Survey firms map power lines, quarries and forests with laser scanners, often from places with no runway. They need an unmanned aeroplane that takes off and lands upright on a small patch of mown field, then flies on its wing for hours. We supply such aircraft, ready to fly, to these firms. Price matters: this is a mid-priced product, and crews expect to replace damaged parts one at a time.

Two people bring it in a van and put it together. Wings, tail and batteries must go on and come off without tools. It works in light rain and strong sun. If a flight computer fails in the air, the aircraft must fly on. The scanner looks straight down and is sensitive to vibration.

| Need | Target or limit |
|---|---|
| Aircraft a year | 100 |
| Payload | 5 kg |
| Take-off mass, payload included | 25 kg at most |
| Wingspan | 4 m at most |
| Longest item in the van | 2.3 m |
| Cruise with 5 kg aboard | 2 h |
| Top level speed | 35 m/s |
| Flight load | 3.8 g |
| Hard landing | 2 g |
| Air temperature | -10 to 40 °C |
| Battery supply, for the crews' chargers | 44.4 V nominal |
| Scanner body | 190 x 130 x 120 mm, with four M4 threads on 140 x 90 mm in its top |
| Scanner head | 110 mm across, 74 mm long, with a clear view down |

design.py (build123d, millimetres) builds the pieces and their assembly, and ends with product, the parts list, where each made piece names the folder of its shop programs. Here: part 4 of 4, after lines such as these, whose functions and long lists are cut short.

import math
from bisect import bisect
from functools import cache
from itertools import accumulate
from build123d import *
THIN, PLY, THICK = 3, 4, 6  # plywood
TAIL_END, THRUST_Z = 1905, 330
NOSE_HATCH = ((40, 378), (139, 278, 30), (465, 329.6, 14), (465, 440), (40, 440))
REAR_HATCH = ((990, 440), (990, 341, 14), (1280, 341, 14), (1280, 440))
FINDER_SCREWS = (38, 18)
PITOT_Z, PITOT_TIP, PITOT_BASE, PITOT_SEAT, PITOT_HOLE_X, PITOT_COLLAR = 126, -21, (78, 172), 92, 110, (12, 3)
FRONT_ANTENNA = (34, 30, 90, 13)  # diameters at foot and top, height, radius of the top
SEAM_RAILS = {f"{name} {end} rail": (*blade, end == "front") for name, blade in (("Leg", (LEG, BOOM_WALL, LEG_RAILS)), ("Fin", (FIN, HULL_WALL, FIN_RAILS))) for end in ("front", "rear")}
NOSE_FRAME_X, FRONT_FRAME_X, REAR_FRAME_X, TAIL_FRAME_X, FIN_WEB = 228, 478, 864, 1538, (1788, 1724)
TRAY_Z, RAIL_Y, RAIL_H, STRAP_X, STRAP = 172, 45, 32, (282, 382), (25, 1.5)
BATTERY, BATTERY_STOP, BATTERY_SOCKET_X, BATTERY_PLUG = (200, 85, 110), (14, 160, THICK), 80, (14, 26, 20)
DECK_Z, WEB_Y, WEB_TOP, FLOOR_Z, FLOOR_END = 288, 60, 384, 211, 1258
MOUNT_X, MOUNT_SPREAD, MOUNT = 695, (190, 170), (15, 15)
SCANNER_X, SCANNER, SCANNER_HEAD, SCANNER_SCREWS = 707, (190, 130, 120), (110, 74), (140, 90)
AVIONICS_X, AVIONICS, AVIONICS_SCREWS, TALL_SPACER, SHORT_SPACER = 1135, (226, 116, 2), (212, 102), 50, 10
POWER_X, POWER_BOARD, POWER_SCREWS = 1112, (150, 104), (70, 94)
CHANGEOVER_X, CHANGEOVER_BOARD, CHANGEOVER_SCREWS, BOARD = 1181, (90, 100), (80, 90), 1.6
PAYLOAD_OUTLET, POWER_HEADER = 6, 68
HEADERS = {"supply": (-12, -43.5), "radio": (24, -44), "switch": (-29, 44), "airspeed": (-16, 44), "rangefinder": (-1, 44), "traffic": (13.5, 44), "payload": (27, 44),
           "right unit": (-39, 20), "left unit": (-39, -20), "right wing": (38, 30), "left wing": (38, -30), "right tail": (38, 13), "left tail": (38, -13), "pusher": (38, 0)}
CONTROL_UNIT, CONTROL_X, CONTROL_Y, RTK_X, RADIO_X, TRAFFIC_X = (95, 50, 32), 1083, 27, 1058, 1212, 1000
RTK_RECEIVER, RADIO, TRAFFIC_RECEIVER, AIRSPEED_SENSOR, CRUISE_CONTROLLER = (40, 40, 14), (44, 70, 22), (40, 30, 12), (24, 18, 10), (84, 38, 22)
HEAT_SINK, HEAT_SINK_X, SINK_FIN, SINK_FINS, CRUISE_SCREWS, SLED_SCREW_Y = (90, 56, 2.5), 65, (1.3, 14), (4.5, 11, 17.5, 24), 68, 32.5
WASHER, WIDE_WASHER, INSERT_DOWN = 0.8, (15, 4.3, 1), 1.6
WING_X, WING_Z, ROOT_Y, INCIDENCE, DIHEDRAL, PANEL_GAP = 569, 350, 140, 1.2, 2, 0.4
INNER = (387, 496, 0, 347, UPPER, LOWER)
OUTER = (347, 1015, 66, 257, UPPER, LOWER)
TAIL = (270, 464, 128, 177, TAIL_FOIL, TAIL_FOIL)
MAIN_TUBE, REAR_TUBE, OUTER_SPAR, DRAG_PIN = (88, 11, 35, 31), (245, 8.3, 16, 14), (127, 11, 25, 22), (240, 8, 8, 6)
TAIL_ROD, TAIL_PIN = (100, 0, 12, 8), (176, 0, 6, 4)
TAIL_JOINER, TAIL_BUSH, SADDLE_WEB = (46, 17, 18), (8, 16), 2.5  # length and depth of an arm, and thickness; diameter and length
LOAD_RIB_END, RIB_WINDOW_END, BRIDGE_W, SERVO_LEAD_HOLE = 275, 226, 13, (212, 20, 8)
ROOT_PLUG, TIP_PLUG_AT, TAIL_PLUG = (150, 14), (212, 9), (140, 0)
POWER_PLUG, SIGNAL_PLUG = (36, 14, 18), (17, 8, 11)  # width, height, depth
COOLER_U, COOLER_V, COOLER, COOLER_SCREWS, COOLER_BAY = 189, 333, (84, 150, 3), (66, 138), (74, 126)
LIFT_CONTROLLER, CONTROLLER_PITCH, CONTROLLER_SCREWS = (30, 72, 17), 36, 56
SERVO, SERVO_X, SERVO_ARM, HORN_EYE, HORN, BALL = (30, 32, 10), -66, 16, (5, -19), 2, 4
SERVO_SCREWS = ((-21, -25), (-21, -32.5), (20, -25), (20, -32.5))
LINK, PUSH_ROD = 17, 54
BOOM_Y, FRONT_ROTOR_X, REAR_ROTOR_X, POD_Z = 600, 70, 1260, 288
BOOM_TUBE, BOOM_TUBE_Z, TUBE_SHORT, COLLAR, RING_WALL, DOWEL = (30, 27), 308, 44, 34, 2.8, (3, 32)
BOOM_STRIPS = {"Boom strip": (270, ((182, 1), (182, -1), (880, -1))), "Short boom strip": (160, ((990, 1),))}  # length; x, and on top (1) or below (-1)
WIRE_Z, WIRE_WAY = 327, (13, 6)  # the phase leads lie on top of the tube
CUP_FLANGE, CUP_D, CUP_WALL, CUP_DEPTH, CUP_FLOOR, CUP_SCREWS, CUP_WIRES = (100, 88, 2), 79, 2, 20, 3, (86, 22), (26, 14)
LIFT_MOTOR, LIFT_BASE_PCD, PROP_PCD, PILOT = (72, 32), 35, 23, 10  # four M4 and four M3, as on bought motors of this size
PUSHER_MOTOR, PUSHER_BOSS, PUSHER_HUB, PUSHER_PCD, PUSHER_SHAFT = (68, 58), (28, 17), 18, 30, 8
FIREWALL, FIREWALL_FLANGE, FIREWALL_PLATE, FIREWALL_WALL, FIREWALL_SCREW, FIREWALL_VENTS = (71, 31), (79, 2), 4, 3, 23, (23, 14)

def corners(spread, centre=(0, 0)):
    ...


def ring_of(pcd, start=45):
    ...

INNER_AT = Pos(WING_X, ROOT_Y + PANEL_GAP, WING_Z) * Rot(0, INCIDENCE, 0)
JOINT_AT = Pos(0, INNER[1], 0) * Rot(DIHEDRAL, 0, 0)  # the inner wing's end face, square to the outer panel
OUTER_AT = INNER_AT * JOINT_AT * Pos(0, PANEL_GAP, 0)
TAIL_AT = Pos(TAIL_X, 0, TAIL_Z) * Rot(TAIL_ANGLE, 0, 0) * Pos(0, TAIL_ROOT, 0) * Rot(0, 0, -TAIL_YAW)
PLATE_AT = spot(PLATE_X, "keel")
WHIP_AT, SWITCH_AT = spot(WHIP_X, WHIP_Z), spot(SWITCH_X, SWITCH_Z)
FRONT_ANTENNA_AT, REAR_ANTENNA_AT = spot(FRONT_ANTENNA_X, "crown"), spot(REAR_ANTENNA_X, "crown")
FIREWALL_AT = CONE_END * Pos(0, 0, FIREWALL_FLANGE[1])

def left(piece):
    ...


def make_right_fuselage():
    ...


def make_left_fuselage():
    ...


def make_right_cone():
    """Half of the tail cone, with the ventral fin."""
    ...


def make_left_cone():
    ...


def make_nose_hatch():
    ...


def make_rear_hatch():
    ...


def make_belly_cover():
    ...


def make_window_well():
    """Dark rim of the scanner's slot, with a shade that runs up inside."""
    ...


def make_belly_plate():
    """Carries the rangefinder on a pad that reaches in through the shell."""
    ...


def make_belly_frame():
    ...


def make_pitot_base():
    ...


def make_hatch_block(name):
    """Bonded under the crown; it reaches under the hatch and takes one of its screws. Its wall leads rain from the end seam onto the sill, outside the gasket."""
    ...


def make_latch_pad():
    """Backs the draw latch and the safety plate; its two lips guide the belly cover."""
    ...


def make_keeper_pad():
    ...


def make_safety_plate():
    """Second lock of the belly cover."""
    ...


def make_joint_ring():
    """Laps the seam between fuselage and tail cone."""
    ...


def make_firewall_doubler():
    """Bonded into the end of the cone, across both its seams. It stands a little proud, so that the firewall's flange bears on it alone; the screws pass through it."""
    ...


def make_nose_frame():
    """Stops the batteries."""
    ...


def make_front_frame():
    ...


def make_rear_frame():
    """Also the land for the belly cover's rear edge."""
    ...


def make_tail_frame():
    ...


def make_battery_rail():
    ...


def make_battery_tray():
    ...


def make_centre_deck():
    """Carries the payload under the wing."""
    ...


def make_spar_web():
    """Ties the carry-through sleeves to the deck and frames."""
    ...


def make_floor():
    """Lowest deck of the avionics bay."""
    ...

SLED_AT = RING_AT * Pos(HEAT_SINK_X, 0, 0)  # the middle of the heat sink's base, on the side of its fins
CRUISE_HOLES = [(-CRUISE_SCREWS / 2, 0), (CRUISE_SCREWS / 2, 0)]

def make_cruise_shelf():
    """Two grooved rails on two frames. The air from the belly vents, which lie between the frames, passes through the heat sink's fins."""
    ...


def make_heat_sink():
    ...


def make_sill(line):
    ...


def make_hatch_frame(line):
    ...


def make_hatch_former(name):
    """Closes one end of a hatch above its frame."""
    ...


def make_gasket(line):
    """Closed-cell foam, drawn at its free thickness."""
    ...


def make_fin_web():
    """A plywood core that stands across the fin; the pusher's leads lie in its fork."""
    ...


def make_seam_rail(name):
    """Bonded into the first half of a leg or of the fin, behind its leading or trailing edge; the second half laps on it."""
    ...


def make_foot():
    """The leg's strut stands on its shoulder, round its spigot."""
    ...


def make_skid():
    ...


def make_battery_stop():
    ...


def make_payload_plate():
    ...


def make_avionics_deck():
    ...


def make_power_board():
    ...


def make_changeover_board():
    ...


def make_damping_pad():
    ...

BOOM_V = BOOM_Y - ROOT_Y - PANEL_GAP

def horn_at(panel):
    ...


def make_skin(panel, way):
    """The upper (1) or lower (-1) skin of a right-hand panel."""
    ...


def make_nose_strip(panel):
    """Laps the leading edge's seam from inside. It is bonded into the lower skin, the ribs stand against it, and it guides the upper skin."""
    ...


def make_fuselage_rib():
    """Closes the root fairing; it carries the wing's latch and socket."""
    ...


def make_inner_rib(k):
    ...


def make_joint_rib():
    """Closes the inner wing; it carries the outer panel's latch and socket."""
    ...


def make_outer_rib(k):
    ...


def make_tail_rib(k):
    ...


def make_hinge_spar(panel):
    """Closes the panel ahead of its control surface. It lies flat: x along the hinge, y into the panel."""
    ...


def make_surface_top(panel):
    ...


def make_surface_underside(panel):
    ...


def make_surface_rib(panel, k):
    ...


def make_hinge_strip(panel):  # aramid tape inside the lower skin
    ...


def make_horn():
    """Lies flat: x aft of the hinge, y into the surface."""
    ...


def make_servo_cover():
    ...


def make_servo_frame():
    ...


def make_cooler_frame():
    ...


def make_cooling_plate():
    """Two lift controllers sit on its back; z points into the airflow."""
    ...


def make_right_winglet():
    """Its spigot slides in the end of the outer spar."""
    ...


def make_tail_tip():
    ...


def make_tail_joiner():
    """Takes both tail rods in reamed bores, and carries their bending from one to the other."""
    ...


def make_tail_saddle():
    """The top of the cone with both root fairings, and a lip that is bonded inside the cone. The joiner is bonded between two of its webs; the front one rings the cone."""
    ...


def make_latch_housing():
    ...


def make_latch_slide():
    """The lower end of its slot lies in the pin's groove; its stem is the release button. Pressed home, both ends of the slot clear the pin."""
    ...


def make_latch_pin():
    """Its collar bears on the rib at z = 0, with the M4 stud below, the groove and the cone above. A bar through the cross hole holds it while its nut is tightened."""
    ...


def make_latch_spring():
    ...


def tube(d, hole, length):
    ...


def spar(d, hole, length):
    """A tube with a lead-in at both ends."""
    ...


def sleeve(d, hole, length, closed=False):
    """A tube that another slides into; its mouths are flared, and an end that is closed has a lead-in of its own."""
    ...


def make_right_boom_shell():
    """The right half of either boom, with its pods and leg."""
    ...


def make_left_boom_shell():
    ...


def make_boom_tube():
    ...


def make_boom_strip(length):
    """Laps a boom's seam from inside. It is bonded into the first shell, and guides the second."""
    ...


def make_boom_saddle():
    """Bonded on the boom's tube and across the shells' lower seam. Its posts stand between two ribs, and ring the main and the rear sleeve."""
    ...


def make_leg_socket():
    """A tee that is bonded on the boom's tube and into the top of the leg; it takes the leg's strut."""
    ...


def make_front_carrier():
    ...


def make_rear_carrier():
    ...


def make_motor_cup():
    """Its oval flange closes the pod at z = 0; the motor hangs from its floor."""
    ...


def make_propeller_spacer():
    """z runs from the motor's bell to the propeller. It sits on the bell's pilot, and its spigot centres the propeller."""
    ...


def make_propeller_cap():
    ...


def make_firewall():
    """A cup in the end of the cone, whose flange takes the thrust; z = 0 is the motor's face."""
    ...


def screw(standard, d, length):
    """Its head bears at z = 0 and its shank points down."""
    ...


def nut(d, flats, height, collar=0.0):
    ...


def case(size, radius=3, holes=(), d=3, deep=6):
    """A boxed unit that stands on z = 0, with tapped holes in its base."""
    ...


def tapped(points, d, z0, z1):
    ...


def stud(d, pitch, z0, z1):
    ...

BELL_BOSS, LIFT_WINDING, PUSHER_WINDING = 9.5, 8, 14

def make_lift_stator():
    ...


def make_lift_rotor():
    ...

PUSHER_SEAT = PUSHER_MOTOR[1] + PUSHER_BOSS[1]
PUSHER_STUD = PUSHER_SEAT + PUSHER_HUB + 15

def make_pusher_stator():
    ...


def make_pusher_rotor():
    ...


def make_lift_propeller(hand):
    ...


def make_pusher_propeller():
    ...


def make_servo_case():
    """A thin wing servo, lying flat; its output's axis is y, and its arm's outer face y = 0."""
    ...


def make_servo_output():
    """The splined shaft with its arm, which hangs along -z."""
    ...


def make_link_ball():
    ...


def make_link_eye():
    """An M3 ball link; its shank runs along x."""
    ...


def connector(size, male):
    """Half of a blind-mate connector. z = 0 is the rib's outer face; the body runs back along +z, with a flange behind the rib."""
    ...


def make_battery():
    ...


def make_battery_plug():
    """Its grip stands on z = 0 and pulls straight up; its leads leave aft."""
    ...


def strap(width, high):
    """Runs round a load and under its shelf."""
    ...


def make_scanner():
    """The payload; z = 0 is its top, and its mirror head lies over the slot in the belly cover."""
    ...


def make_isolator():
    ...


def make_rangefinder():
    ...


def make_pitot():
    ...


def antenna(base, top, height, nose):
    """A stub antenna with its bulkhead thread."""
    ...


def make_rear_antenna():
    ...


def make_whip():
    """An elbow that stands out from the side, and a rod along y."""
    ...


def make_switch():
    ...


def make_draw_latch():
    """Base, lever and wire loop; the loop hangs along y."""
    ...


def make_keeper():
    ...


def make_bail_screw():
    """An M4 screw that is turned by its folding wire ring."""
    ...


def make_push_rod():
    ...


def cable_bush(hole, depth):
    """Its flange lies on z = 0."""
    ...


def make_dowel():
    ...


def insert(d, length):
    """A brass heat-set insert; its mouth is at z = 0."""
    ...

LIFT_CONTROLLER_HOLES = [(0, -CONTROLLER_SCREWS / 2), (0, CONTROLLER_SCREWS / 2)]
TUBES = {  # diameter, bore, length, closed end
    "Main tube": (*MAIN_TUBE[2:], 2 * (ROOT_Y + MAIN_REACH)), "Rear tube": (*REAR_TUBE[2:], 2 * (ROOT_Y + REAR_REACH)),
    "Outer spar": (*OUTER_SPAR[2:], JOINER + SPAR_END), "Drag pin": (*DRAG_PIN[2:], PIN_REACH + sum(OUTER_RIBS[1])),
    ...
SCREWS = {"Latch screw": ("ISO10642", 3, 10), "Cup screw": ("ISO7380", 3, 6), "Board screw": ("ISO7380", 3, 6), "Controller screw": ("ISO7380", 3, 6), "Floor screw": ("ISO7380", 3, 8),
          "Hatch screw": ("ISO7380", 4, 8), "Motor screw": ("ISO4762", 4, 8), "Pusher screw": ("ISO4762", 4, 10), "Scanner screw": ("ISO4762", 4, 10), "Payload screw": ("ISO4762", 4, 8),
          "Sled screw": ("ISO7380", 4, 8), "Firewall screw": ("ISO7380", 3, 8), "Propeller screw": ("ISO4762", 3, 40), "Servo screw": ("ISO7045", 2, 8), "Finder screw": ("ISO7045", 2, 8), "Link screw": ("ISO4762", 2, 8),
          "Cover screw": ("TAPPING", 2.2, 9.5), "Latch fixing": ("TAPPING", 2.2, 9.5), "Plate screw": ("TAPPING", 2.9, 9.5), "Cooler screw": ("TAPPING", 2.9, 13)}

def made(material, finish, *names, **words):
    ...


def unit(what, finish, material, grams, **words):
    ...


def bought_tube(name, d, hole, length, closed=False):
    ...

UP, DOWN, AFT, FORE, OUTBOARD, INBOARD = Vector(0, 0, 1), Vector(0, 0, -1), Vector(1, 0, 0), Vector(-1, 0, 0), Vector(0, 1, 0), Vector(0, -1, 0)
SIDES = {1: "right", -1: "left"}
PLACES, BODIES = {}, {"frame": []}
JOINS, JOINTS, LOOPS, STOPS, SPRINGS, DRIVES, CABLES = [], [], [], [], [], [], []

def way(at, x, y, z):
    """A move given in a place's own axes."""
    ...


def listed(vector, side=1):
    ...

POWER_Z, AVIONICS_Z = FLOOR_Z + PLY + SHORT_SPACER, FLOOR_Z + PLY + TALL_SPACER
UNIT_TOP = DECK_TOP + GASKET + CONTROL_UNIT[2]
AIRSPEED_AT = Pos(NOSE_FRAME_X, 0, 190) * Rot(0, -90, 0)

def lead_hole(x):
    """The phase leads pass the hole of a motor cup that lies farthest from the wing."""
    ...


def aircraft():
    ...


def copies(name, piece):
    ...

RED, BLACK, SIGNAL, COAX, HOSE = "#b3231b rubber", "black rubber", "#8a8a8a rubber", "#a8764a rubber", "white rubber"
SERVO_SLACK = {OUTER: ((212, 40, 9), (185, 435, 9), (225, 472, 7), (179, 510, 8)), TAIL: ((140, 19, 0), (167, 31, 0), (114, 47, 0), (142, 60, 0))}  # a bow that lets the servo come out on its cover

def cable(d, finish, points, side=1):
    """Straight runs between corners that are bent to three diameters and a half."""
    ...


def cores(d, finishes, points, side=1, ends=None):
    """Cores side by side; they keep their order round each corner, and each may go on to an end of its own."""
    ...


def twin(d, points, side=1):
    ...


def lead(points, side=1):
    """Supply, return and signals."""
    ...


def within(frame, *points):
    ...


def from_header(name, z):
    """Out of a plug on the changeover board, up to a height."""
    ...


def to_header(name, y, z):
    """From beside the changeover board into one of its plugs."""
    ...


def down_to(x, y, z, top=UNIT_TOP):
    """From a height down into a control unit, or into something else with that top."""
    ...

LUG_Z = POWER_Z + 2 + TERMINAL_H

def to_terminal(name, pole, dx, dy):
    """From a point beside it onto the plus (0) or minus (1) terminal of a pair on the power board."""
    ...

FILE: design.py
def wiring():
    plug_x, pack_y, pack_z = NOSE_FRAME_X + PLY + BATTERY[0] / 2 + BATTERY_SOCKET_X + BATTERY_PLUG[0] / 2, BATTERY[1] / 2, TRAY_Z + 2 + BATTERY[2] + BATTERY_PLUG[2] / 2
    behind, receiver, scanner = -PANEL_GAP - POWER_PLUG[2], UNIT_TOP + RTK_RECEIVER[2], SCANNER_X + SCANNER[0] / 2
    for side in SIDES:
        cores(6, (BLACK, RED), [(plug_x, pack_y, pack_z), (458, pack_y, pack_z), (466, pack_y + 8, 236), (570, 112, 262), (815, 112, 262), (950, 24, LUG_Z)], side,  # the sag lets the plug come out
              [to_terminal("pack", pole, -45, 0) for pole in (1, 0)])
        u, w = ROOT_PLUG
        cores(6, (RED, BLACK), [*within(INNER_AT, (u - 5, behind, w), (u - 5, -62, w)), (800, 89, 320), (900, 89, 320), (990, 70, LUG_Z + 12)], side,
              [to_terminal("wing", 0, -28, 30), to_terminal("wing", 1, -22, 22)])
        cores(2, (RED, BLACK, SIGNAL), [*from_header("right wing", 328), (1060, 78, 328), (900, 89, 334), (800, 89, 334), *within(INNER_AT, (u + 11, -48, w), (u + 11, behind, w))], side)
        for k, (x, ahead) in enumerate(((FRONT_ROTOR_X, 1), (REAR_ROTOR_X, -1))):
            middle, start = COOLER_U + (k - 0.5) * CONTROLLER_PITCH, COOLER_V - LIFT_CONTROLLER[1] / 2
            twin(4.5, within(INNER_AT, (u - 10 + 12 * k, POWER_PLUG[2], w), (u - 10 + 12 * k, 70, w), (middle, 200, 5), (middle, start, 3)), side)
            cores(1.3, (BLACK, SIGNAL), within(INNER_AT, (u + 11, POWER_PLUG[2], w - 4 + 4 * k), (u + 11, 70, w - 4 + 4 * k), (middle + 9, 200, 5), (middle + 9, start, 3)), side)
            for o in (-3.6, 0, 3.6):
                hole, y, z = lead_hole(x), BOOM_Y + o, WIRE_Z + 0.5  # the bow in the pod lets the motor cup drop until its plugs can be reached
                cable(3.2, BLACK, [*within(INNER_AT, (middle + ahead * o, start + LIFT_CONTROLLER[1], 4), (middle + ahead * o, BOOM_V + o, 6)), (WING_X + (135 if ahead > 0 else 220), y, z),
                                   (x + ahead * 42, y, z), (x + ahead * 8, BOOM_Y + 22 + 1.3 * o, z - 2), (hole, y, z), (hole, y, POD_Z + CUP_DEPTH - LIFT_WINDING)], side)
        way_u, way_w, _ = SERVO_LEAD_HOLE
        lead([*within(INNER_AT, (u + 15, POWER_PLUG[2], w), (u + 15, 70, w), (way_u, 290, way_w), (way_u, 380, way_w), (TIP_PLUG_AT[0], 425, 16)),
              *within(INNER_AT * JOINT_AT, (TIP_PLUG_AT[0], -35, TIP_PLUG_AT[1] + 3), (TIP_PLUG_AT[0], -SIGNAL_PLUG[2], TIP_PLUG_AT[1]))], side)
        for panel, frame, (u, w) in ((OUTER, OUTER_AT, TIP_PLUG_AT), (TAIL, TAIL_AT, TAIL_PLUG)):
            lead(within(frame, (u, SIGNAL_PLUG[2], w), *SERVO_SLACK[panel]) + within(frame * horn_at(panel), (SERVO_X - 11, -56, 8), (SERVO_X - 11, -SERVO[1] - 4, 6)), side)
        lead([*from_header("right tail", 312), (1290, 46, 312), (1440, 46, 312), (1520, 11, 312), (1695, 10, 312), *within(TAIL_AT, (u, -42, w), (u, -PANEL_GAP - SIGNAL_PLUG[2], w))], side)
        cores(2.2, (RED, BLACK, SIGNAL), from_header("right unit", 320) + down_to(CONTROL_X + 36, HEADERS["right unit"][1], 320), side)
        lead(down_to(RTK_X + 12, 38, 326, receiver)[::-1] + down_to(CONTROL_X + 8, 38, 326), side)
        cable(2.5, COAX, [*within(WHIP_AT, (0, 0, -9), (0, 0, -26)), (RADIO_X + 12, 64, 228), (RADIO_X + 12, RADIO[1] / 2, 228)], side)
    # the cruise drive; the loop in its phase leads lets the controller slide out
    end, high = CRUISE_CONTROLLER[0] / 2, HEAT_SINK[2] + CRUISE_CONTROLLER[2] / 2
    cores(5, (BLACK, RED), [*within(SLED_AT, (-end, 8, high), (-end - 40, 8, high)), (1266, 70, 252), (1180, 74, LUG_Z)], ends=[to_terminal("pusher", 1, 24, 26), to_terminal("pusher", 0, 30, 34)])
    cores(1.3, (BLACK, SIGNAL), from_header("pusher", 320) + within(SLED_AT, (-end - 45, -8, high), (-end, -8, high)))
    for y in (-4, 0, 4):
        z = THRUST_Z - FIREWALL_VENTS[0]
        cable(3.8, BLACK, [*within(SLED_AT, (end, y, high), (end + 30, y, high)), (1480, y, 265), (1405, y, 345), (1455, y, 365), (1490, y, z), (FIREWALL_AT.position.X + PUSHER_WINDING, y, z)])
    cores(2, (RED, BLACK, SIGNAL), [(POWER_X + POWER_HEADER, 0, POWER_Z + 3), (POWER_X + POWER_HEADER, 0, 256), (CHANGEOVER_X + HEADERS["supply"][0], -72, 252), *to_header("supply", -72, 308)])
    # the scanner's supply, data and time pulse
    outlet, low = POWER_X + PAYLOAD_OUTLET, POWER_Z + 4
    twin(2.5, [(outlet, 9 - POWER_BOARD[1] / 2, low), (outlet, -86, low), (1000, -86, low), (900, -30, 232), (scanner, -30, 232)])
    lead([(scanner, 30, 262), (900, 30, 262), (1010, 58, 318), *to_header("payload", 58, 318)])
    cable(2.5, COAX, [(scanner, 18, 262), (900, 18, 262), (1010, 40, 330), *down_to(RTK_X - 12, 40, 330, receiver)])
    # each antenna has its receiver; one link joins the receivers, which gives the heading, and one the control units
    cable(2.5, COAX, [*within(FRONT_ANTENNA_AT, (0, 0, -9), (0, 0, -30)), (890, 0, 372), (960, 0, 330), *down_to(RTK_X - 12, CONTROL_Y, 330, receiver)])
    cable(2.5, COAX, [*within(REAR_ANTENNA_AT, (0, 0, -9), (0, 0, -55)), (1300, -48, 333), (1090, -48, 333), *down_to(RTK_X - 12, -CONTROL_Y, 333, receiver)])
    lead(down_to(RTK_X + 12, 14, 326, receiver)[::-1] + down_to(RTK_X + 12, -14, 326, receiver))
    lead(down_to(CONTROL_X + 18, 12, 314)[::-1] + down_to(CONTROL_X + 18, -12, 314))
    # radio, sensors and switch end on the changeover board, which gives them to both control units
    lead([(RADIO_X - 12, -RADIO[1] / 2, 228), (RADIO_X - 12, -66, 228), *to_header("radio", -66, 304)])
    lead([(TRAFFIC_X, 0, FLOOR_Z + PLY + TRAFFIC_RECEIVER[2]), (TRAFFIC_X, 0, 296), (1015, 62, 296), *to_header("traffic", 62, 296)])
    lead([*within(PLATE_AT, (0, 0, -27), (0, 0, -180)), (1005, 67, 301), *to_header("rangefinder", 67, 301)])
    sensor = AIRSPEED_AT.position
    lead([sensor + (-6, 0, -AIRSPEED_SENSOR[0] / 2), (sensor.X - 6, 0, 143), (500, 0, 143), (505, 112, 240), (815, 112, 240), (890, 84, 240), (1010, 82, 306), *to_header("airspeed", 72, 306)])
    twin(1.3, [*within(SWITCH_AT, (0, 0, -18), (0, 0, -34)), (205, 12, 143), (495, 12, 143), (500, 112, 233), (815, 112, 233), (890, 84, 233), (1015, 88, 311), *to_header("switch", 77, 311)])
    cores(3, (HOSE, HOSE), [(PITOT_SEAT, 0, PITOT_Z), (PITOT_HOLE_X + 3, 0, PITOT_Z), (PITOT_HOLE_X + 3, 0, sensor.Z), sensor - (AIRSPEED_SENSOR[2], 0, 0)])  # the pitot's total and static pressure


if __name__ == "__main__":
    ORDER = aircraft()
    wiring()
    assembly = Compound(children=[
        *copies("Right fuselage", make_right_fuselage()),  # Right fuselage
        *copies("Left fuselage", make_left_fuselage()),  # Left fuselage
        *copies("Right cone", make_right_cone()),  # Right cone
        *copies("Left cone", make_left_cone()),  # Left cone
        *copies("Nose hatch", make_nose_hatch()),  # Nose hatch
        *copies("Rear hatch", make_rear_hatch()),  # Rear hatch
        *copies("Belly cover", make_belly_cover()),  # Belly cover
        *copies("Right boom shell", make_right_boom_shell()),  # Right boom shell
        *copies("Left boom shell", make_left_boom_shell()),  # Left boom shell
        *copies("Right inner upper skin", make_skin(INNER, 1)),  # Right inner upper skin
        *copies("Left inner upper skin", left(make_skin(INNER, 1))),  # Left inner upper skin
        *copies("Right inner lower skin", make_skin(INNER, -1)),  # Right inner lower skin
        *copies("Left inner lower skin", left(make_skin(INNER, -1))),  # Left inner lower skin
        *copies("Right outer upper skin", make_skin(OUTER, 1)),  # Right outer upper skin
        *copies("Left outer upper skin", left(make_skin(OUTER, 1))),  # Left outer upper skin
        *copies("Right outer lower skin", make_skin(OUTER, -1)),  # Right outer lower skin
        *copies("Left outer lower skin", left(make_skin(OUTER, -1))),  # Left outer lower skin
        *copies("Right aileron top", make_surface_top(OUTER)),  # Right aileron top
        *copies("Left aileron top", left(make_surface_top(OUTER))),  # Left aileron top
        *copies("Aileron underside", make_surface_underside(OUTER)),  # Aileron underside
        *copies("Right tail upper skin", make_skin(TAIL, 1)),  # Right tail upper skin
        *copies("Left tail upper skin", left(make_skin(TAIL, 1))),  # Left tail upper skin
        *copies("Right tail lower skin", make_skin(TAIL, -1)),  # Right tail lower skin
        *copies("Left tail lower skin", left(make_skin(TAIL, -1))),  # Left tail lower skin
        *copies("Right ruddervator top", make_surface_top(TAIL)),  # Right ruddervator top
        *copies("Left ruddervator top", left(make_surface_top(TAIL))),  # Left ruddervator top
        *copies("Ruddervator underside", make_surface_underside(TAIL)),  # Ruddervator underside
        *copies("Right inner nose strip", make_nose_strip(INNER)),  # Right inner nose strip
        *copies("Left inner nose strip", left(make_nose_strip(INNER))),  # Left inner nose strip
        *copies("Right outer nose strip", make_nose_strip(OUTER)),  # Right outer nose strip
        *copies("Left outer nose strip", left(make_nose_strip(OUTER))),  # Left outer nose strip
        *copies("Tail nose strip", make_nose_strip(TAIL)),  # Tail nose strip
        *copies("Boom strip", make_boom_strip(BOOM_STRIPS["Boom strip"][0])),  # Boom strip
        *copies("Short boom strip", make_boom_strip(BOOM_STRIPS["Short boom strip"][0])),  # Short boom strip
        *copies("Nose frame", make_nose_frame()),  # Nose frame
        *copies("Front frame", make_front_frame()),  # Front frame
        *copies("Rear frame", make_rear_frame()),  # Rear frame
        *copies("Tail frame", make_tail_frame()),  # Tail frame
        *copies("Battery rail", make_battery_rail()),  # Battery rail
        *copies("Centre deck", make_centre_deck()),  # Centre deck
        *copies("Spar web", make_spar_web()),  # Spar web
        *copies("Floor", make_floor()),  # Floor
        *copies("Cruise shelf", make_cruise_shelf()),  # Cruise shelf
        *copies("Fin web", make_fin_web()),  # Fin web
        *copies("Battery stop", make_battery_stop()),  # Battery stop
        *copies("Nose front former", make_hatch_former("nose front")),  # Nose front former
        *copies("Nose rear former", make_hatch_former("nose rear")),  # Nose rear former
        *copies("Rear front former", make_hatch_former("rear front")),  # Rear front former
        *copies("Rear back former", make_hatch_former("rear back")),  # Rear back former
        *copies("Nose sill", make_sill(NOSE_HATCH)),  # Nose sill
        *copies("Nose hatch frame", make_hatch_frame(NOSE_HATCH)),  # Nose hatch frame
        *copies("Rear sill", make_sill(REAR_HATCH)),  # Rear sill
        *copies("Rear hatch frame", make_hatch_frame(REAR_HATCH)),  # Rear hatch frame
        *copies("Right fuselage rib", make_fuselage_rib()),  # Right fuselage rib
        *copies("Left fuselage rib", left(make_fuselage_rib())),  # Left fuselage rib
        *copies("Right joint rib", make_joint_rib()),  # Right joint rib
        *copies("Left joint rib", left(make_joint_rib())),  # Left joint rib
        *copies("Inner root rib", make_inner_rib(0)),  # Inner root rib
        *copies("Inner rib 1", make_inner_rib(1)),  # Inner rib 1
        *copies("Inner rib 2", make_inner_rib(2)),  # Inner rib 2
        *copies("Inner rib 3", make_inner_rib(3)),  # Inner rib 3
        *copies("Inner rib 4", make_inner_rib(4)),  # Inner rib 4
        *copies("Inner rib 5", make_inner_rib(5)),  # Inner rib 5
        *copies("Outer root rib", make_outer_rib(0)),  # Outer root rib
        *copies("Outer rib 1", make_outer_rib(1)),  # Outer rib 1
        *copies("Outer rib 2", make_outer_rib(2)),  # Outer rib 2
        *copies("Outer rib 3", make_outer_rib(3)),  # Outer rib 3
        *copies("Outer rib 4", make_outer_rib(4)),  # Outer rib 4
        *copies("Outer rib 5", make_outer_rib(5)),  # Outer rib 5
        *copies("Outer rib 6", make_outer_rib(6)),  # Outer rib 6
        *copies("Outer rib 7", make_outer_rib(7)),  # Outer rib 7
        *copies("Tail root rib", make_tail_rib(0)),  # Tail root rib
        *copies("Tail rib 1", make_tail_rib(1)),  # Tail rib 1
        *copies("Tail rib 2", make_tail_rib(2)),  # Tail rib 2
        *copies("Tail rib 3", make_tail_rib(3)),  # Tail rib 3
        *copies("Tail rib 4", make_tail_rib(4)),  # Tail rib 4
        *copies("Aileron spar", make_hinge_spar(OUTER)),  # Aileron spar
        *copies("Aileron rib 1", make_surface_rib(OUTER, 0)),  # Aileron rib 1
        *copies("Aileron rib 2", make_surface_rib(OUTER, 1)),  # Aileron rib 2
        *copies("Aileron rib 3", make_surface_rib(OUTER, 2)),  # Aileron rib 3
        *copies("Ruddervator spar", make_hinge_spar(TAIL)),  # Ruddervator spar
        *copies("Ruddervator rib 1", make_surface_rib(TAIL, 0)),  # Ruddervator rib 1
        *copies("Ruddervator rib 2", make_surface_rib(TAIL, 1)),  # Ruddervator rib 2
        *copies("Ruddervator rib 3", make_surface_rib(TAIL, 2)),  # Ruddervator rib 3
        *copies("Right winglet", make_right_winglet()),  # Right winglet
        *copies("Left winglet", left(make_right_winglet())),  # Left winglet
        *copies("Tail saddle", make_tail_saddle()),  # Tail saddle
        *copies("Tail tip", make_tail_tip()),  # Tail tip
        *copies("Window well", make_window_well()),  # Window well
        *copies("Belly plate", make_belly_plate()),  # Belly plate
        *copies("Pitot base", make_pitot_base()),  # Pitot base
        *copies("Foot", make_foot()),  # Foot
        *copies("Skid", make_skid()),  # Skid
        *copies("Leg front rail", make_seam_rail("Leg front rail")),  # Leg front rail
        *copies("Leg rear rail", make_seam_rail("Leg rear rail")),  # Leg rear rail
        *copies("Fin front rail", make_seam_rail("Fin front rail")),  # Fin front rail
        *copies("Fin rear rail", make_seam_rail("Fin rear rail")),  # Fin rear rail
        *copies("Joint ring", make_joint_ring()),  # Joint ring
        *copies("Firewall doubler", make_firewall_doubler()),  # Firewall doubler
        *copies("Belly frame", make_belly_frame()),  # Belly frame
        *copies("Boom saddle", make_boom_saddle()),  # Boom saddle
        *copies("Leg socket", make_leg_socket()),  # Leg socket
        *copies("Front carrier", make_front_carrier()),  # Front carrier
        *copies("Rear carrier", make_rear_carrier()),  # Rear carrier
        *copies("Servo frame", make_servo_frame()),  # Servo frame
        *copies("Cooler frame", make_cooler_frame()),  # Cooler frame
        *copies("Right latch pad", make_latch_pad()),  # Right latch pad
        *copies("Left latch pad", left(make_latch_pad())),  # Left latch pad
        *copies("Right keeper pad", make_keeper_pad()),  # Right keeper pad
        *copies("Left keeper pad", left(make_keeper_pad())),  # Left keeper pad
        *copies("Nose front block", make_hatch_block("nose front")),  # Nose front block
        *copies("Nose rear block", make_hatch_block("nose rear")),  # Nose rear block
        *copies("Rear front block", make_hatch_block("rear front")),  # Rear front block
        *copies("Rear back block", make_hatch_block("rear back")),  # Rear back block
        *copies("Battery tray", make_battery_tray()),  # Battery tray
        *copies("Payload plate", make_payload_plate()),  # Payload plate
        *copies("Avionics deck", make_avionics_deck()),  # Avionics deck
        *copies("Servo cover", make_servo_cover()),  # Servo cover
        *copies("Horn", make_horn()),  # Horn
        *copies("Safety plate", make_safety_plate()),  # Safety plate
        *copies("Motor cup", make_motor_cup()),  # Motor cup
        *copies("Cooling plate", make_cooling_plate()),  # Cooling plate
        *copies("Propeller spacer", make_propeller_spacer()),  # Propeller spacer
        *copies("Firewall", make_firewall()),  # Firewall
        *copies("Heat sink", make_heat_sink()),  # Heat sink
        *copies("Tail joiner", make_tail_joiner()),  # Tail joiner
        *copies("Propeller cap", make_propeller_cap()),  # Propeller cap
        *copies("Latch housing", make_latch_housing()),  # Latch housing
        *copies("Latch slide", make_latch_slide()),  # Latch slide
        *copies("Latch pin", make_latch_pin()),  # Latch pin
        *copies("Latch spring", make_latch_spring()),  # Latch spring
        *copies("Nose gasket", make_gasket(NOSE_HATCH)),  # Nose gasket
        *copies("Rear gasket", make_gasket(REAR_HATCH)),  # Rear gasket
        *copies("Damping pad", make_damping_pad()),  # Damping pad
        *copies("Aileron hinge", make_hinge_strip(OUTER)),  # Aileron hinge
        *copies("Ruddervator hinge", make_hinge_strip(TAIL)),  # Ruddervator hinge
        *copies("Power board", make_power_board()),  # Power board
        *copies("Changeover board", make_changeover_board()),  # Changeover board
        *copies("Main tube", spar(*TUBES["Main tube"])),  # Main tube
        *copies("Rear tube", spar(*TUBES["Rear tube"])),  # Rear tube
        *copies("Outer spar", spar(*TUBES["Outer spar"])),  # Outer spar
        *copies("Drag pin", spar(*TUBES["Drag pin"])),  # Drag pin
        *copies("Tail rod", spar(*TUBES["Tail rod"])),  # Tail rod
        *copies("Tail pin", spar(*TUBES["Tail pin"])),  # Tail pin
        *copies("Boom tube", make_boom_tube()),  # Boom tube
        *copies("Leg strut", spar(*TUBES["Leg strut"])),  # Leg strut
        *copies("Centre main sleeve", sleeve(*TUBES["Centre main sleeve"])),  # Centre main sleeve
        *copies("Centre rear sleeve", sleeve(*TUBES["Centre rear sleeve"])),  # Centre rear sleeve
        *copies("Main sleeve", sleeve(*TUBES["Main sleeve"])),  # Main sleeve
        *copies("Rear sleeve", sleeve(*TUBES["Rear sleeve"])),  # Rear sleeve
        *copies("Joiner sleeve", sleeve(*TUBES["Joiner sleeve"])),  # Joiner sleeve
        *copies("Latch screw", screw(*SCREWS["Latch screw"])),  # Latch screw
        *copies("Cup screw", screw(*SCREWS["Cup screw"])),  # Cup screw
        *copies("Board screw", screw(*SCREWS["Board screw"])),  # Board screw
        *copies("Controller screw", screw(*SCREWS["Controller screw"])),  # Controller screw
        *copies("Floor screw", screw(*SCREWS["Floor screw"])),  # Floor screw
        *copies("Hatch screw", screw(*SCREWS["Hatch screw"])),  # Hatch screw
        *copies("Motor screw", screw(*SCREWS["Motor screw"])),  # Motor screw
        *copies("Pusher screw", screw(*SCREWS["Pusher screw"])),  # Pusher screw
        *copies("Propeller screw", screw(*SCREWS["Propeller screw"])),  # Propeller screw
        *copies("Servo screw", screw(*SCREWS["Servo screw"])),  # Servo screw
        *copies("Link screw", screw(*SCREWS["Link screw"])),  # Link screw
        *copies("Finder screw", screw(*SCREWS["Finder screw"])),  # Finder screw
        *copies("Firewall screw", screw(*SCREWS["Firewall screw"])),  # Firewall screw
        *copies("Sled screw", screw(*SCREWS["Sled screw"])),  # Sled screw
        *copies("Scanner screw", screw(*SCREWS["Scanner screw"])),  # Scanner screw
        *copies("Payload screw", screw(*SCREWS["Payload screw"])),  # Payload screw
        *copies("Cover screw", screw(*SCREWS["Cover screw"])),  # Cover screw
        *copies("Latch fixing", screw(*SCREWS["Latch fixing"])),  # Latch fixing
        *copies("Plate screw", screw(*SCREWS["Plate screw"])),  # Plate screw
        *copies("Cooler screw", screw(*SCREWS["Cooler screw"])),  # Cooler screw
        *copies("Washer", tube(9, 4.3, WASHER)),  # Washer
        *copies("Wide washer", tube(*WIDE_WASHER)),  # Wide washer
        *copies("Dowel", make_dowel()),  # Dowel
        *copies("Tail bush", sleeve(TAIL_BUSH[0], TAIL_PIN[2], TAIL_BUSH[1])),  # Tail bush
        *copies("Lock nut", nut(4, 7, 3.2, 1.8)),  # Lock nut
        *copies("Link nut", nut(2, 4, 1.6)),  # Link nut
        *copies("Antenna nut", nut(6, 10, 3)),  # Antenna nut
        *copies("Pusher washer", tube(16, 8.4, 1.6)),  # Pusher washer
        *copies("Pusher nut", nut(8, 13, 6.8, 2.4)),  # Pusher nut
        *copies("Cup insert", insert(3, 4)),  # Cup insert
        *copies("Hatch insert", insert(4, 6)),  # Hatch insert
        *copies("Rod nut", nut(3, 5.5, 1.5)),  # Rod nut
        *copies("Push rod", make_push_rod()),  # Push rod
        *copies("Lift stator", make_lift_stator()),  # Lift stator
        *copies("Lift rotor", make_lift_rotor()),  # Lift rotor
        *copies("Pusher stator", make_pusher_stator()),  # Pusher stator
        *copies("Pusher rotor", make_pusher_rotor()),  # Pusher rotor
        *copies("Right-hand propeller", make_lift_propeller(1)),  # Right-hand propeller
        *copies("Left-hand propeller", make_lift_propeller(-1)),  # Left-hand propeller
        *copies("Pusher propeller", make_pusher_propeller()),  # Pusher propeller
        *copies("Lift controller", case(LIFT_CONTROLLER, 3, LIFT_CONTROLLER_HOLES)),  # Lift controller
        *copies("Cruise controller", case(CRUISE_CONTROLLER, 3, CRUISE_HOLES)),  # Cruise controller
        *copies("Servo case", make_servo_case()),  # Servo case
        *copies("Servo output", make_servo_output()),  # Servo output
        *copies("Link eye", make_link_eye()),  # Link eye
        *copies("Link ball", make_link_ball()),  # Link ball
        *copies("Power socket", connector(POWER_PLUG, False)),  # Power socket
        *copies("Power plug", connector(POWER_PLUG, True)),  # Power plug
        *copies("Signal socket", connector(SIGNAL_PLUG, False)),  # Signal socket
        *copies("Signal plug", connector(SIGNAL_PLUG, True)),  # Signal plug
        *copies("Battery", make_battery()),  # Battery
        *copies("Battery plug", make_battery_plug()),  # Battery plug
        *copies("Battery strap", strap(2 * BATTERY[1] + 1, BATTERY[2] + 2)),  # Battery strap
        *copies("Lead bush", cable_bush(CUP_WIRES[1], 2.8)),  # Lead bush
        *copies("Rib bush", cable_bush(SERVO_LEAD_HOLE[2], PLY)),  # Rib bush
        *copies("Scanner", make_scanner()),  # Scanner
        *copies("Isolator", make_isolator()),  # Isolator
        *copies("Control unit", case(CONTROL_UNIT)),  # Control unit
        *copies("RTK receiver", case(RTK_RECEIVER)),  # RTK receiver
        *copies("Radio", case(RADIO)),  # Radio
        *copies("Traffic receiver", case(TRAFFIC_RECEIVER)),  # Traffic receiver
        *copies("Airspeed sensor", case(AIRSPEED_SENSOR)),  # Airspeed sensor
        *copies("Rangefinder", make_rangefinder()),  # Rangefinder
        *copies("Pitot", make_pitot()),  # Pitot
        *copies("Front antenna", antenna(*FRONT_ANTENNA)),  # Front antenna
        *copies("Rear antenna", make_rear_antenna()),  # Rear antenna
        *copies("Whip", make_whip()),  # Whip
        *copies("Arming switch", make_switch()),  # Arming switch
        *copies("Switch nut", nut(7, 10, 1.8)),  # Switch nut
        *copies("Short spacer", nut(3, 5.5, SHORT_SPACER)),  # Short spacer
        *copies("Tall spacer", nut(3, 5.5, TALL_SPACER)),  # Tall spacer
        *copies("Draw latch", make_draw_latch()),  # Draw latch
        *copies("Keeper", make_keeper()),  # Keeper
        *copies("Bail screw", make_bail_screw()),  # Bail screw
    ])
    ORANGE = "#d9731a paint"
    LIFT_UNIT, PUSHER_UNIT = "brushless outrunner motor 170 rpm/V 44 V 2200 W with open base", "brushless outrunner motor 160 rpm/V 44 V 2500 W with open base"
    SERVO_UNIT = "digital wing servo 7.4 V 1.1 N m with metal gears"
    ROTORS = {f"{SIDES[side]} {end} rotor": side * hand for side in SIDES for end, hand in (("front", 1), ("rear", -1))}
    product = {
        "name": "VTOL fixed-wing survey drone",
        "yearly": 100,
        "balances": True,
        "pieces": {
            **made("ASA", "white paint", "Right fuselage", "Left fuselage", "Right cone", "Left cone", "Nose hatch", "Rear hatch", "Belly cover",
                   "Right boom shell", "Left boom shell", "Right inner upper skin", "Left inner upper skin", "Right inner lower skin", "Left inner lower skin",
                   "Right outer upper skin", "Left outer upper skin", "Right outer lower skin", "Left outer lower skin", "Right aileron top", "Left aileron top",
                   "Aileron underside"),
            **made("ASA", ORANGE, "Right tail upper skin", "Left tail upper skin", "Right tail lower skin", "Left tail lower skin", "Right ruddervator top",
                   "Left ruddervator top", "Ruddervator underside"),
            **made("ASA", "white plastic", "Right inner nose strip", "Left inner nose strip", "Right outer nose strip", "Left outer nose strip", "Tail nose strip", *BOOM_STRIPS),
            **made("plywood", "plywood", "Nose frame", "Front frame", "Rear frame", "Tail frame", "Battery rail", "Centre deck", "Spar web", "Floor",
                   "Fin web", "Battery stop", "Nose front former", "Nose rear former", "Rear front former", "Rear back former", "Nose sill",
                   "Nose hatch frame", "Rear sill", "Rear hatch frame", "Right fuselage rib", "Left fuselage rib", "Right joint rib", "Left joint rib",
                   "Inner rib 1", "Inner rib 2", "Inner rib 4", "Outer root rib", "Outer rib 1", "Outer rib 2",
                   "Outer rib 3", "Outer rib 4", "Outer rib 5", "Outer rib 6", "Outer rib 7", "Tail root rib", "Tail rib 1", "Tail rib 2", "Tail rib 3",
                   "Tail rib 4", "Aileron spar", "Aileron rib 1", "Aileron rib 2", "Aileron rib 3", "Ruddervator spar", "Ruddervator rib 1", "Ruddervator rib 2",
                   "Ruddervator rib 3"),
            **made("PA12", "white paint", "Right winglet", "Left winglet", "Tail saddle"),
            **made("PA12", ORANGE, "Tail tip"),
            **made("PA12", "black paint", "Window well", "Belly plate", "Pitot base"),
            **made("PA12", "white plastic", "Foot", "Skid", "Joint ring", "Belly frame", "Boom saddle", "Leg socket", "Front carrier", "Rear carrier",
                   "Servo frame", "Cooler frame", "Right latch pad", "Left latch pad", "Right keeper pad", "Left keeper pad", "Nose front block", "Nose rear block",
                   "Rear front block", "Rear back block", "Cruise shelf", "Firewall doubler", *SEAM_RAILS),
            **made("phenolic laminate", "black plastic", "Battery tray", "Payload plate", "Avionics deck", "Servo cover", "Horn", "Safety plate"),
            **made("aluminium 6061-T6", "black anodised", "Motor cup", "Cooling plate", "Propeller spacer", "Firewall", "Heat sink"),
            **made("aluminium 6061-T6", "aluminium", "Inner root rib", "Inner rib 3", "Inner rib 5", "Tail joiner", "Propeller cap", "Latch housing", "Latch slide"),
            **made("stainless steel 303", "stainless steel", "Latch pin"),
            **made("stainless steel 304", "stainless steel", "Latch spring"),
            **made("foam", "black foam", "Nose gasket", "Rear gasket", "Damping pad"),
            # The hinge strips are aramid tape
            **made("fabric", "#d8d2b0 fabric", "Aileron hinge", "Ruddervator hinge", flexible=True),
            **made("FR4", "green plastic", "Power board", "Changeover board"),
            **{name: bought_tube(name, *sizes) for name, sizes in TUBES.items()},
            **{name: {"bought": f"{standard} {'' if standard == 'TAPPING' else 'M'}{d}x{length}"} for name, (standard, d, length) in SCREWS.items()},
            "Washer": {"bought": "ISO7089 M4"},
            "Wide washer": unit("wide washer 4.3 x 15 x 1", "stainless steel", "stainless steel", 1.3),
            "Dowel": {"bought": f"ISO2338 {DOWEL[0]}x{DOWEL[1]}"},
            "Tail bush": unit(f"plain bush {TAIL_PIN[2]} x {TAIL_BUSH[0]} x {TAIL_BUSH[1]}", "brass", "brass", 3),
            "Lock nut": {"bought": "ISO10511 M4"},
            "Link nut": {"bought": "ISO4032 M2"},
            "Antenna nut": {"bought": "ISO4035 M6x0.75"},
            "Pusher washer": {"bought": "ISO7089 M8"},
            "Pusher nut": {"bought": "ISO7040 M8"},
            "Cup insert": {"bought": "INSERT M3x4"},
            "Hatch insert": {"bought": "INSERT M4x6"},
            "Rod nut": {"bought": "ISO4035 M3"},
            "Push rod": {"bought": f"ROD M3x{PUSH_ROD}"},
            "Lift stator": unit(LIFT_UNIT, "black anodised", "aluminium", 210, threads=tapped(ring_of(LIFT_BASE_PCD), 4, 0, 5.5)),
            "Lift rotor": unit(LIFT_UNIT, "black anodised", "aluminium", 150, threads=tapped(ring_of(PROP_PCD), 3, LIFT_MOTOR[1], LIFT_MOTOR[1] - BELL_BOSS + 0.5)),
            "Pusher stator": unit(PUSHER_UNIT, "black anodised", "aluminium", 370, threads=tapped(ring_of(PUSHER_PCD), 4, 0, 11)),
            "Pusher rotor": unit(PUSHER_UNIT, "black anodised", "aluminium", 250, threads=stud(8, 1.25, PUSHER_SEAT + PUSHER_HUB - 3, PUSHER_STUD)),
            "Right-hand propeller": unit("carbon propeller 22 x 9 inch, right hand", "black plastic", "carbon fibre", 62),
            "Left-hand propeller": unit("carbon propeller 22 x 9 inch, left hand", "black plastic", "carbon fibre", 62),
            "Pusher propeller": unit("carbon pusher propeller 24 x 18 inch, left hand", "black plastic", "carbon fibre", 110),
            "Lift controller": unit("brushless motor controller 12S 80 A", "black anodised", "aluminium", 75, threads=tapped(LIFT_CONTROLLER_HOLES, 3, 0, 6)),
            "Cruise controller": unit("brushless motor controller 12S 100 A", "black anodised", "aluminium", 125, threads=tapped(CRUISE_HOLES, 3, 0, 6)),
            "Servo case": unit(SERVO_UNIT, "black anodised", "aluminium", 26, threads=tapped(SERVO_SCREWS, 2, -SERVO[2] / 2, SERVO[2] / 2)),
            "Servo output": unit(SERVO_UNIT, "#8c1c14 anodised", "aluminium", 4, threads=[{"male": False, "d": 2, "pitch": 0.4, "from": [0, 0, -SERVO_ARM], "to": [0, -2.5, -SERVO_ARM]}]),
            "Link eye": unit("ball link M3 with 4.8 ball", "black plastic", "nylon", 0.7, threads=[{"male": False, "d": 3, "pitch": 0.5, "from": [LINK, 0, 0], "to": [8, 0, 0]}]),
            "Link ball": unit("ball link M3 with 4.8 ball", "brass", "brass", 0.3),
            "Power socket": unit("blind-mate socket with floating contacts, 2 x 120 A and 6 signals", "black plastic", "nylon", 16),
            "Power plug": unit("blind-mate plug, 2 x 120 A and 6 signal contacts", "black plastic", "nylon", 16),
            "Signal socket": unit("blind-mate socket with floating contacts, 3 x 5 A", "black plastic", "nylon", 2),

            "Signal plug": unit("blind-mate plug, 3 x 5 A", "black plastic", "nylon", 2),
            "Battery": unit("lithium-ion battery pack 44.4 V 22 Ah with 150 A fuse, thermistor, and a protection board that limits the charging current to 22 A", "#2a2d33 plastic", "lithium cells", 4500),
            "Battery plug": unit("anti-spark plug 150 A", "yellow plastic", "nylon", 18),
            "Battery strap": unit("hook-and-loop battery strap 25 mm", "black fabric", "fabric", 16, flexible=True),
            "Lead bush": unit("rubber cable bush for a 14 hole, 12 bore", "black rubber", "rubber", 0.4),
            "Rib bush": unit("rubber cable bush for an 8 hole, 6 bore", "black rubber", "rubber", 0.2),
            "Scanner": unit("airborne laser scanner 44 V 45 W with CAN port and time pulse input", "#24201e paint", "aluminium", 2800, threads=tapped(corners(SCANNER_SCREWS), 4, 0, -9)),
            "Isolator": unit("rubber isolator 15 x 15 with M4 stud and M4 thread", "black rubber", "steel and elastomer", 7, threads=stud(4, 0.7, MOUNT[1], MOUNT[1] + 10) + tapped([(0, 0)], 4, 0, 6)),
            "Control unit": unit("flight control unit 5 V 3 W with inertial sensors, barometer and two CAN ports", "#c8641e anodised", "aluminium", 85),
            "RTK receiver": unit("RTK satellite receiver 5 V 1 W with moving-baseline heading and time pulse", "black plastic", "aluminium", 30),
            "Radio": unit("data radio 2.4 GHz 5 V 5 W with two antenna ports", "aluminium", "aluminium", 80),
            "Traffic receiver": unit("ADS-B traffic receiver 5 V 0.5 W, CAN", "black plastic", "plastic", 12),
            "Airspeed sensor": unit("differential pressure sensor 5 V, CAN", "black plastic", "plastic", 8),
            "Rangefinder": unit("laser rangefinder 190 m 5 V 1 W, CAN", "black plastic", "plastic", 35, threads=tapped(corners(FINDER_SCREWS), 2, 0, 5)),
            "Pitot": unit("pitot-static probe 8 x 113", "aluminium", "aluminium", 9),
            "Front antenna": unit("helical RTK antenna with bulkhead thread", "black plastic", "plastic", 38, threads=stud(6, 0.75, 0, -9)),
            "Rear antenna": unit("slim RTK antenna with bulkhead thread", "black plastic", "plastic", 20, threads=stud(6, 0.75, 0, -9)),
            "Whip": unit("elbow whip antenna 2.4 GHz with bulkhead thread", "black plastic", "plastic", 22, threads=stud(6, 0.75, 0, -9)),
            "Arming switch": unit("latching push switch 24 V 1 A with gold contacts, M7 bush", "black plastic", "plastic", 4, threads=stud(7, 0.75, 0, 5)),
            "Switch nut": unit("panel nut M7 x 0.75", "nickel", "brass", 0.6, threads=[{"male": False, "d": 7, "pitch": 0.75, "from": [0, 0, 0], "to": [0, 0, 1.8]}]),
            "Short spacer": unit("hexagon spacer M3 x 10", "aluminium", "aluminium", 0.5, threads=tapped([(0, 0)], 3, 0, SHORT_SPACER)),
            "Tall spacer": unit("hexagon spacer M3 x 50", "aluminium", "aluminium", 2.6, threads=tapped([(0, 0)], 3, 0, TALL_SPACER)),
            "Draw latch": unit("small over-centre draw latch", "stainless steel", "stainless steel", 7),
            "Keeper": unit("keeper for a small draw latch", "stainless steel", "stainless steel", 2),
            "Bail screw": unit("D-ring screw M4 x 10", "stainless steel", "stainless steel", 4, threads=stud(4, 0.7, 0, -10)),
        },
        # Machine screws and plain nuts go in with threadlocker, and the seams of fuselage and cone are taped through their openings; neither is listed
        # Each blind-mate socket, sleeve and bush, and the tail joiner, is bonded while it is mated, which sets it in line; the order puts them in one by one
        # Wing and tail panels come off at their latches and the hatches at their screws; all are listed as parts of the frame
        "bodies": BODIES, "joins": JOINS, "joints": JOINTS, "loops": LOOPS, "stops": STOPS, "springs": SPRINGS, "drives": DRIVES, "order": ORDER,
        # 44.4 V: two fused packs in parallel, 96 A in hover (108 A with the full payload), 158 A in transition, and 295 A for a few seconds with all five drives at their peak.
        #   Their anti-spark plugs, on top under the nose hatch, are the disconnect. Each pack has its own shunt, so that unequal packs, or one that has dropped out, are seen before take-off.
        #   Every heavy lead is bolted to a 160 A terminal of the power board: 8 AWG from each pack (148 A peak) and through each root plug (114 A peak), then 12 AWG to each lift controller
        #   (57 A peak) and three phase leads down the boom; 10 AWG to the cruise controller (14 A in cruise, 67 A peak). The scanner has a 3 A fuse, and each of four converters one of 2 A.
        # 5.2 V A and B, 5 A each: through the changeover board to one control unit and its RTK receiver each (0.8 A); through diodes and a fuse, either feeds the radio and the sensors (1.3 A).
        # 7.4 V left and right, 5 A each: through the changeover board and the root and panel plugs to the two servos of that side (2.5 A each at stall).
        # Data: airspeed sensor, rangefinder, traffic receiver and scanner lie on one CAN bus with both control units, which a second bus also joins. Both hear the radio; the one that flies answers.
        #   The RTK receivers are linked, and give the heading from their two antennas; the front one's time pulse stamps the scanner's shots.
        # All nine drive signals pass the changeover board, which hands them to the other unit when one's heartbeat stops. On the ground the open arming switch blocks the five motors, not the servos;
        #   in flight it is overridden. Both units read it, and start the motors only on a radio command after they have seen it close. The motors have no sensors and no brakes.
        # Leads of many cores are drawn with three; the plugs and lugs at their ends and the lacing that ties them to the frames are left out
        "cables": CABLES,
        "tools": [{"on": "Payload plate-1", "at": [MOUNT_X, 0, DECK_Z - MOUNT[1] - 3], "payload_kg": 5}],  # the scanner that is drawn is part of these 5 kg
        "carries": [{"on": ["Payload plate-1"], "newtons": 50}],
        "show": [
            {"move": {name: 1080 * hand for name, hand in ROTORS.items()}, "seconds": 1.5, "steady": True},
            {"move": {**{name: 1800 * hand for name, hand in ROTORS.items()}, "pusher": 720}, "seconds": 1, "steady": True},
            {"move": {"pusher": 1440, "right aileron": -22, "left aileron": 22}, "seconds": 1, "steady": True},
            {"move": {"pusher": 2160, "right aileron": 22, "left aileron": -22, "right ruddervator": -28, "left ruddervator": -28}, "seconds": 1, "steady": True},
            {"move": {"pusher": 2880, "right aileron": 0, "left aileron": 0, "right ruddervator": 20, "left ruddervator": -20}, "seconds": 1, "steady": True},
            {"move": {"pusher": 3240, "right ruddervator": 0, "left ruddervator": 0}, "seconds": 0.5, "steady": True}],
        "spec": {"size": [None, 3500, None], "grams": 25000, "volts": 44.4,
                 "loads": [*({"on": f"Motor cup-{k + 1}", "newtons": 103, "way": [0, 0, 1], "at": listed(at.position + UP * CUP_DEPTH)} for k, at in enumerate(PLACES["Motor cup"])),
                           {"on": "Firewall-1", "newtons": 110, "way": [-1, 0, 0], "at": listed(FIREWALL_AT.position)},  # full thrust
                           *({"on": f"{piece}-{k + 1}", "newtons": newtons, "way": listed(way(frame, 0, 0, 1), side), "at": listed((frame * Pos(*at)).position, side)}
                             for k, side in enumerate(SIDES)  # an outer panel's lift at 3.8 g, less its weight; a tail panel's in a gust at top speed
                             for piece, newtons, frame, at in (("Outer spar", 235, OUTER_AT, (OUTER_SPAR[0], 480, OUTER_SPAR[1])), ("Tail rod", 116, TAIL_AT, (TAIL_ROD[0], 240, TAIL_ROD[1]))))]},
    }
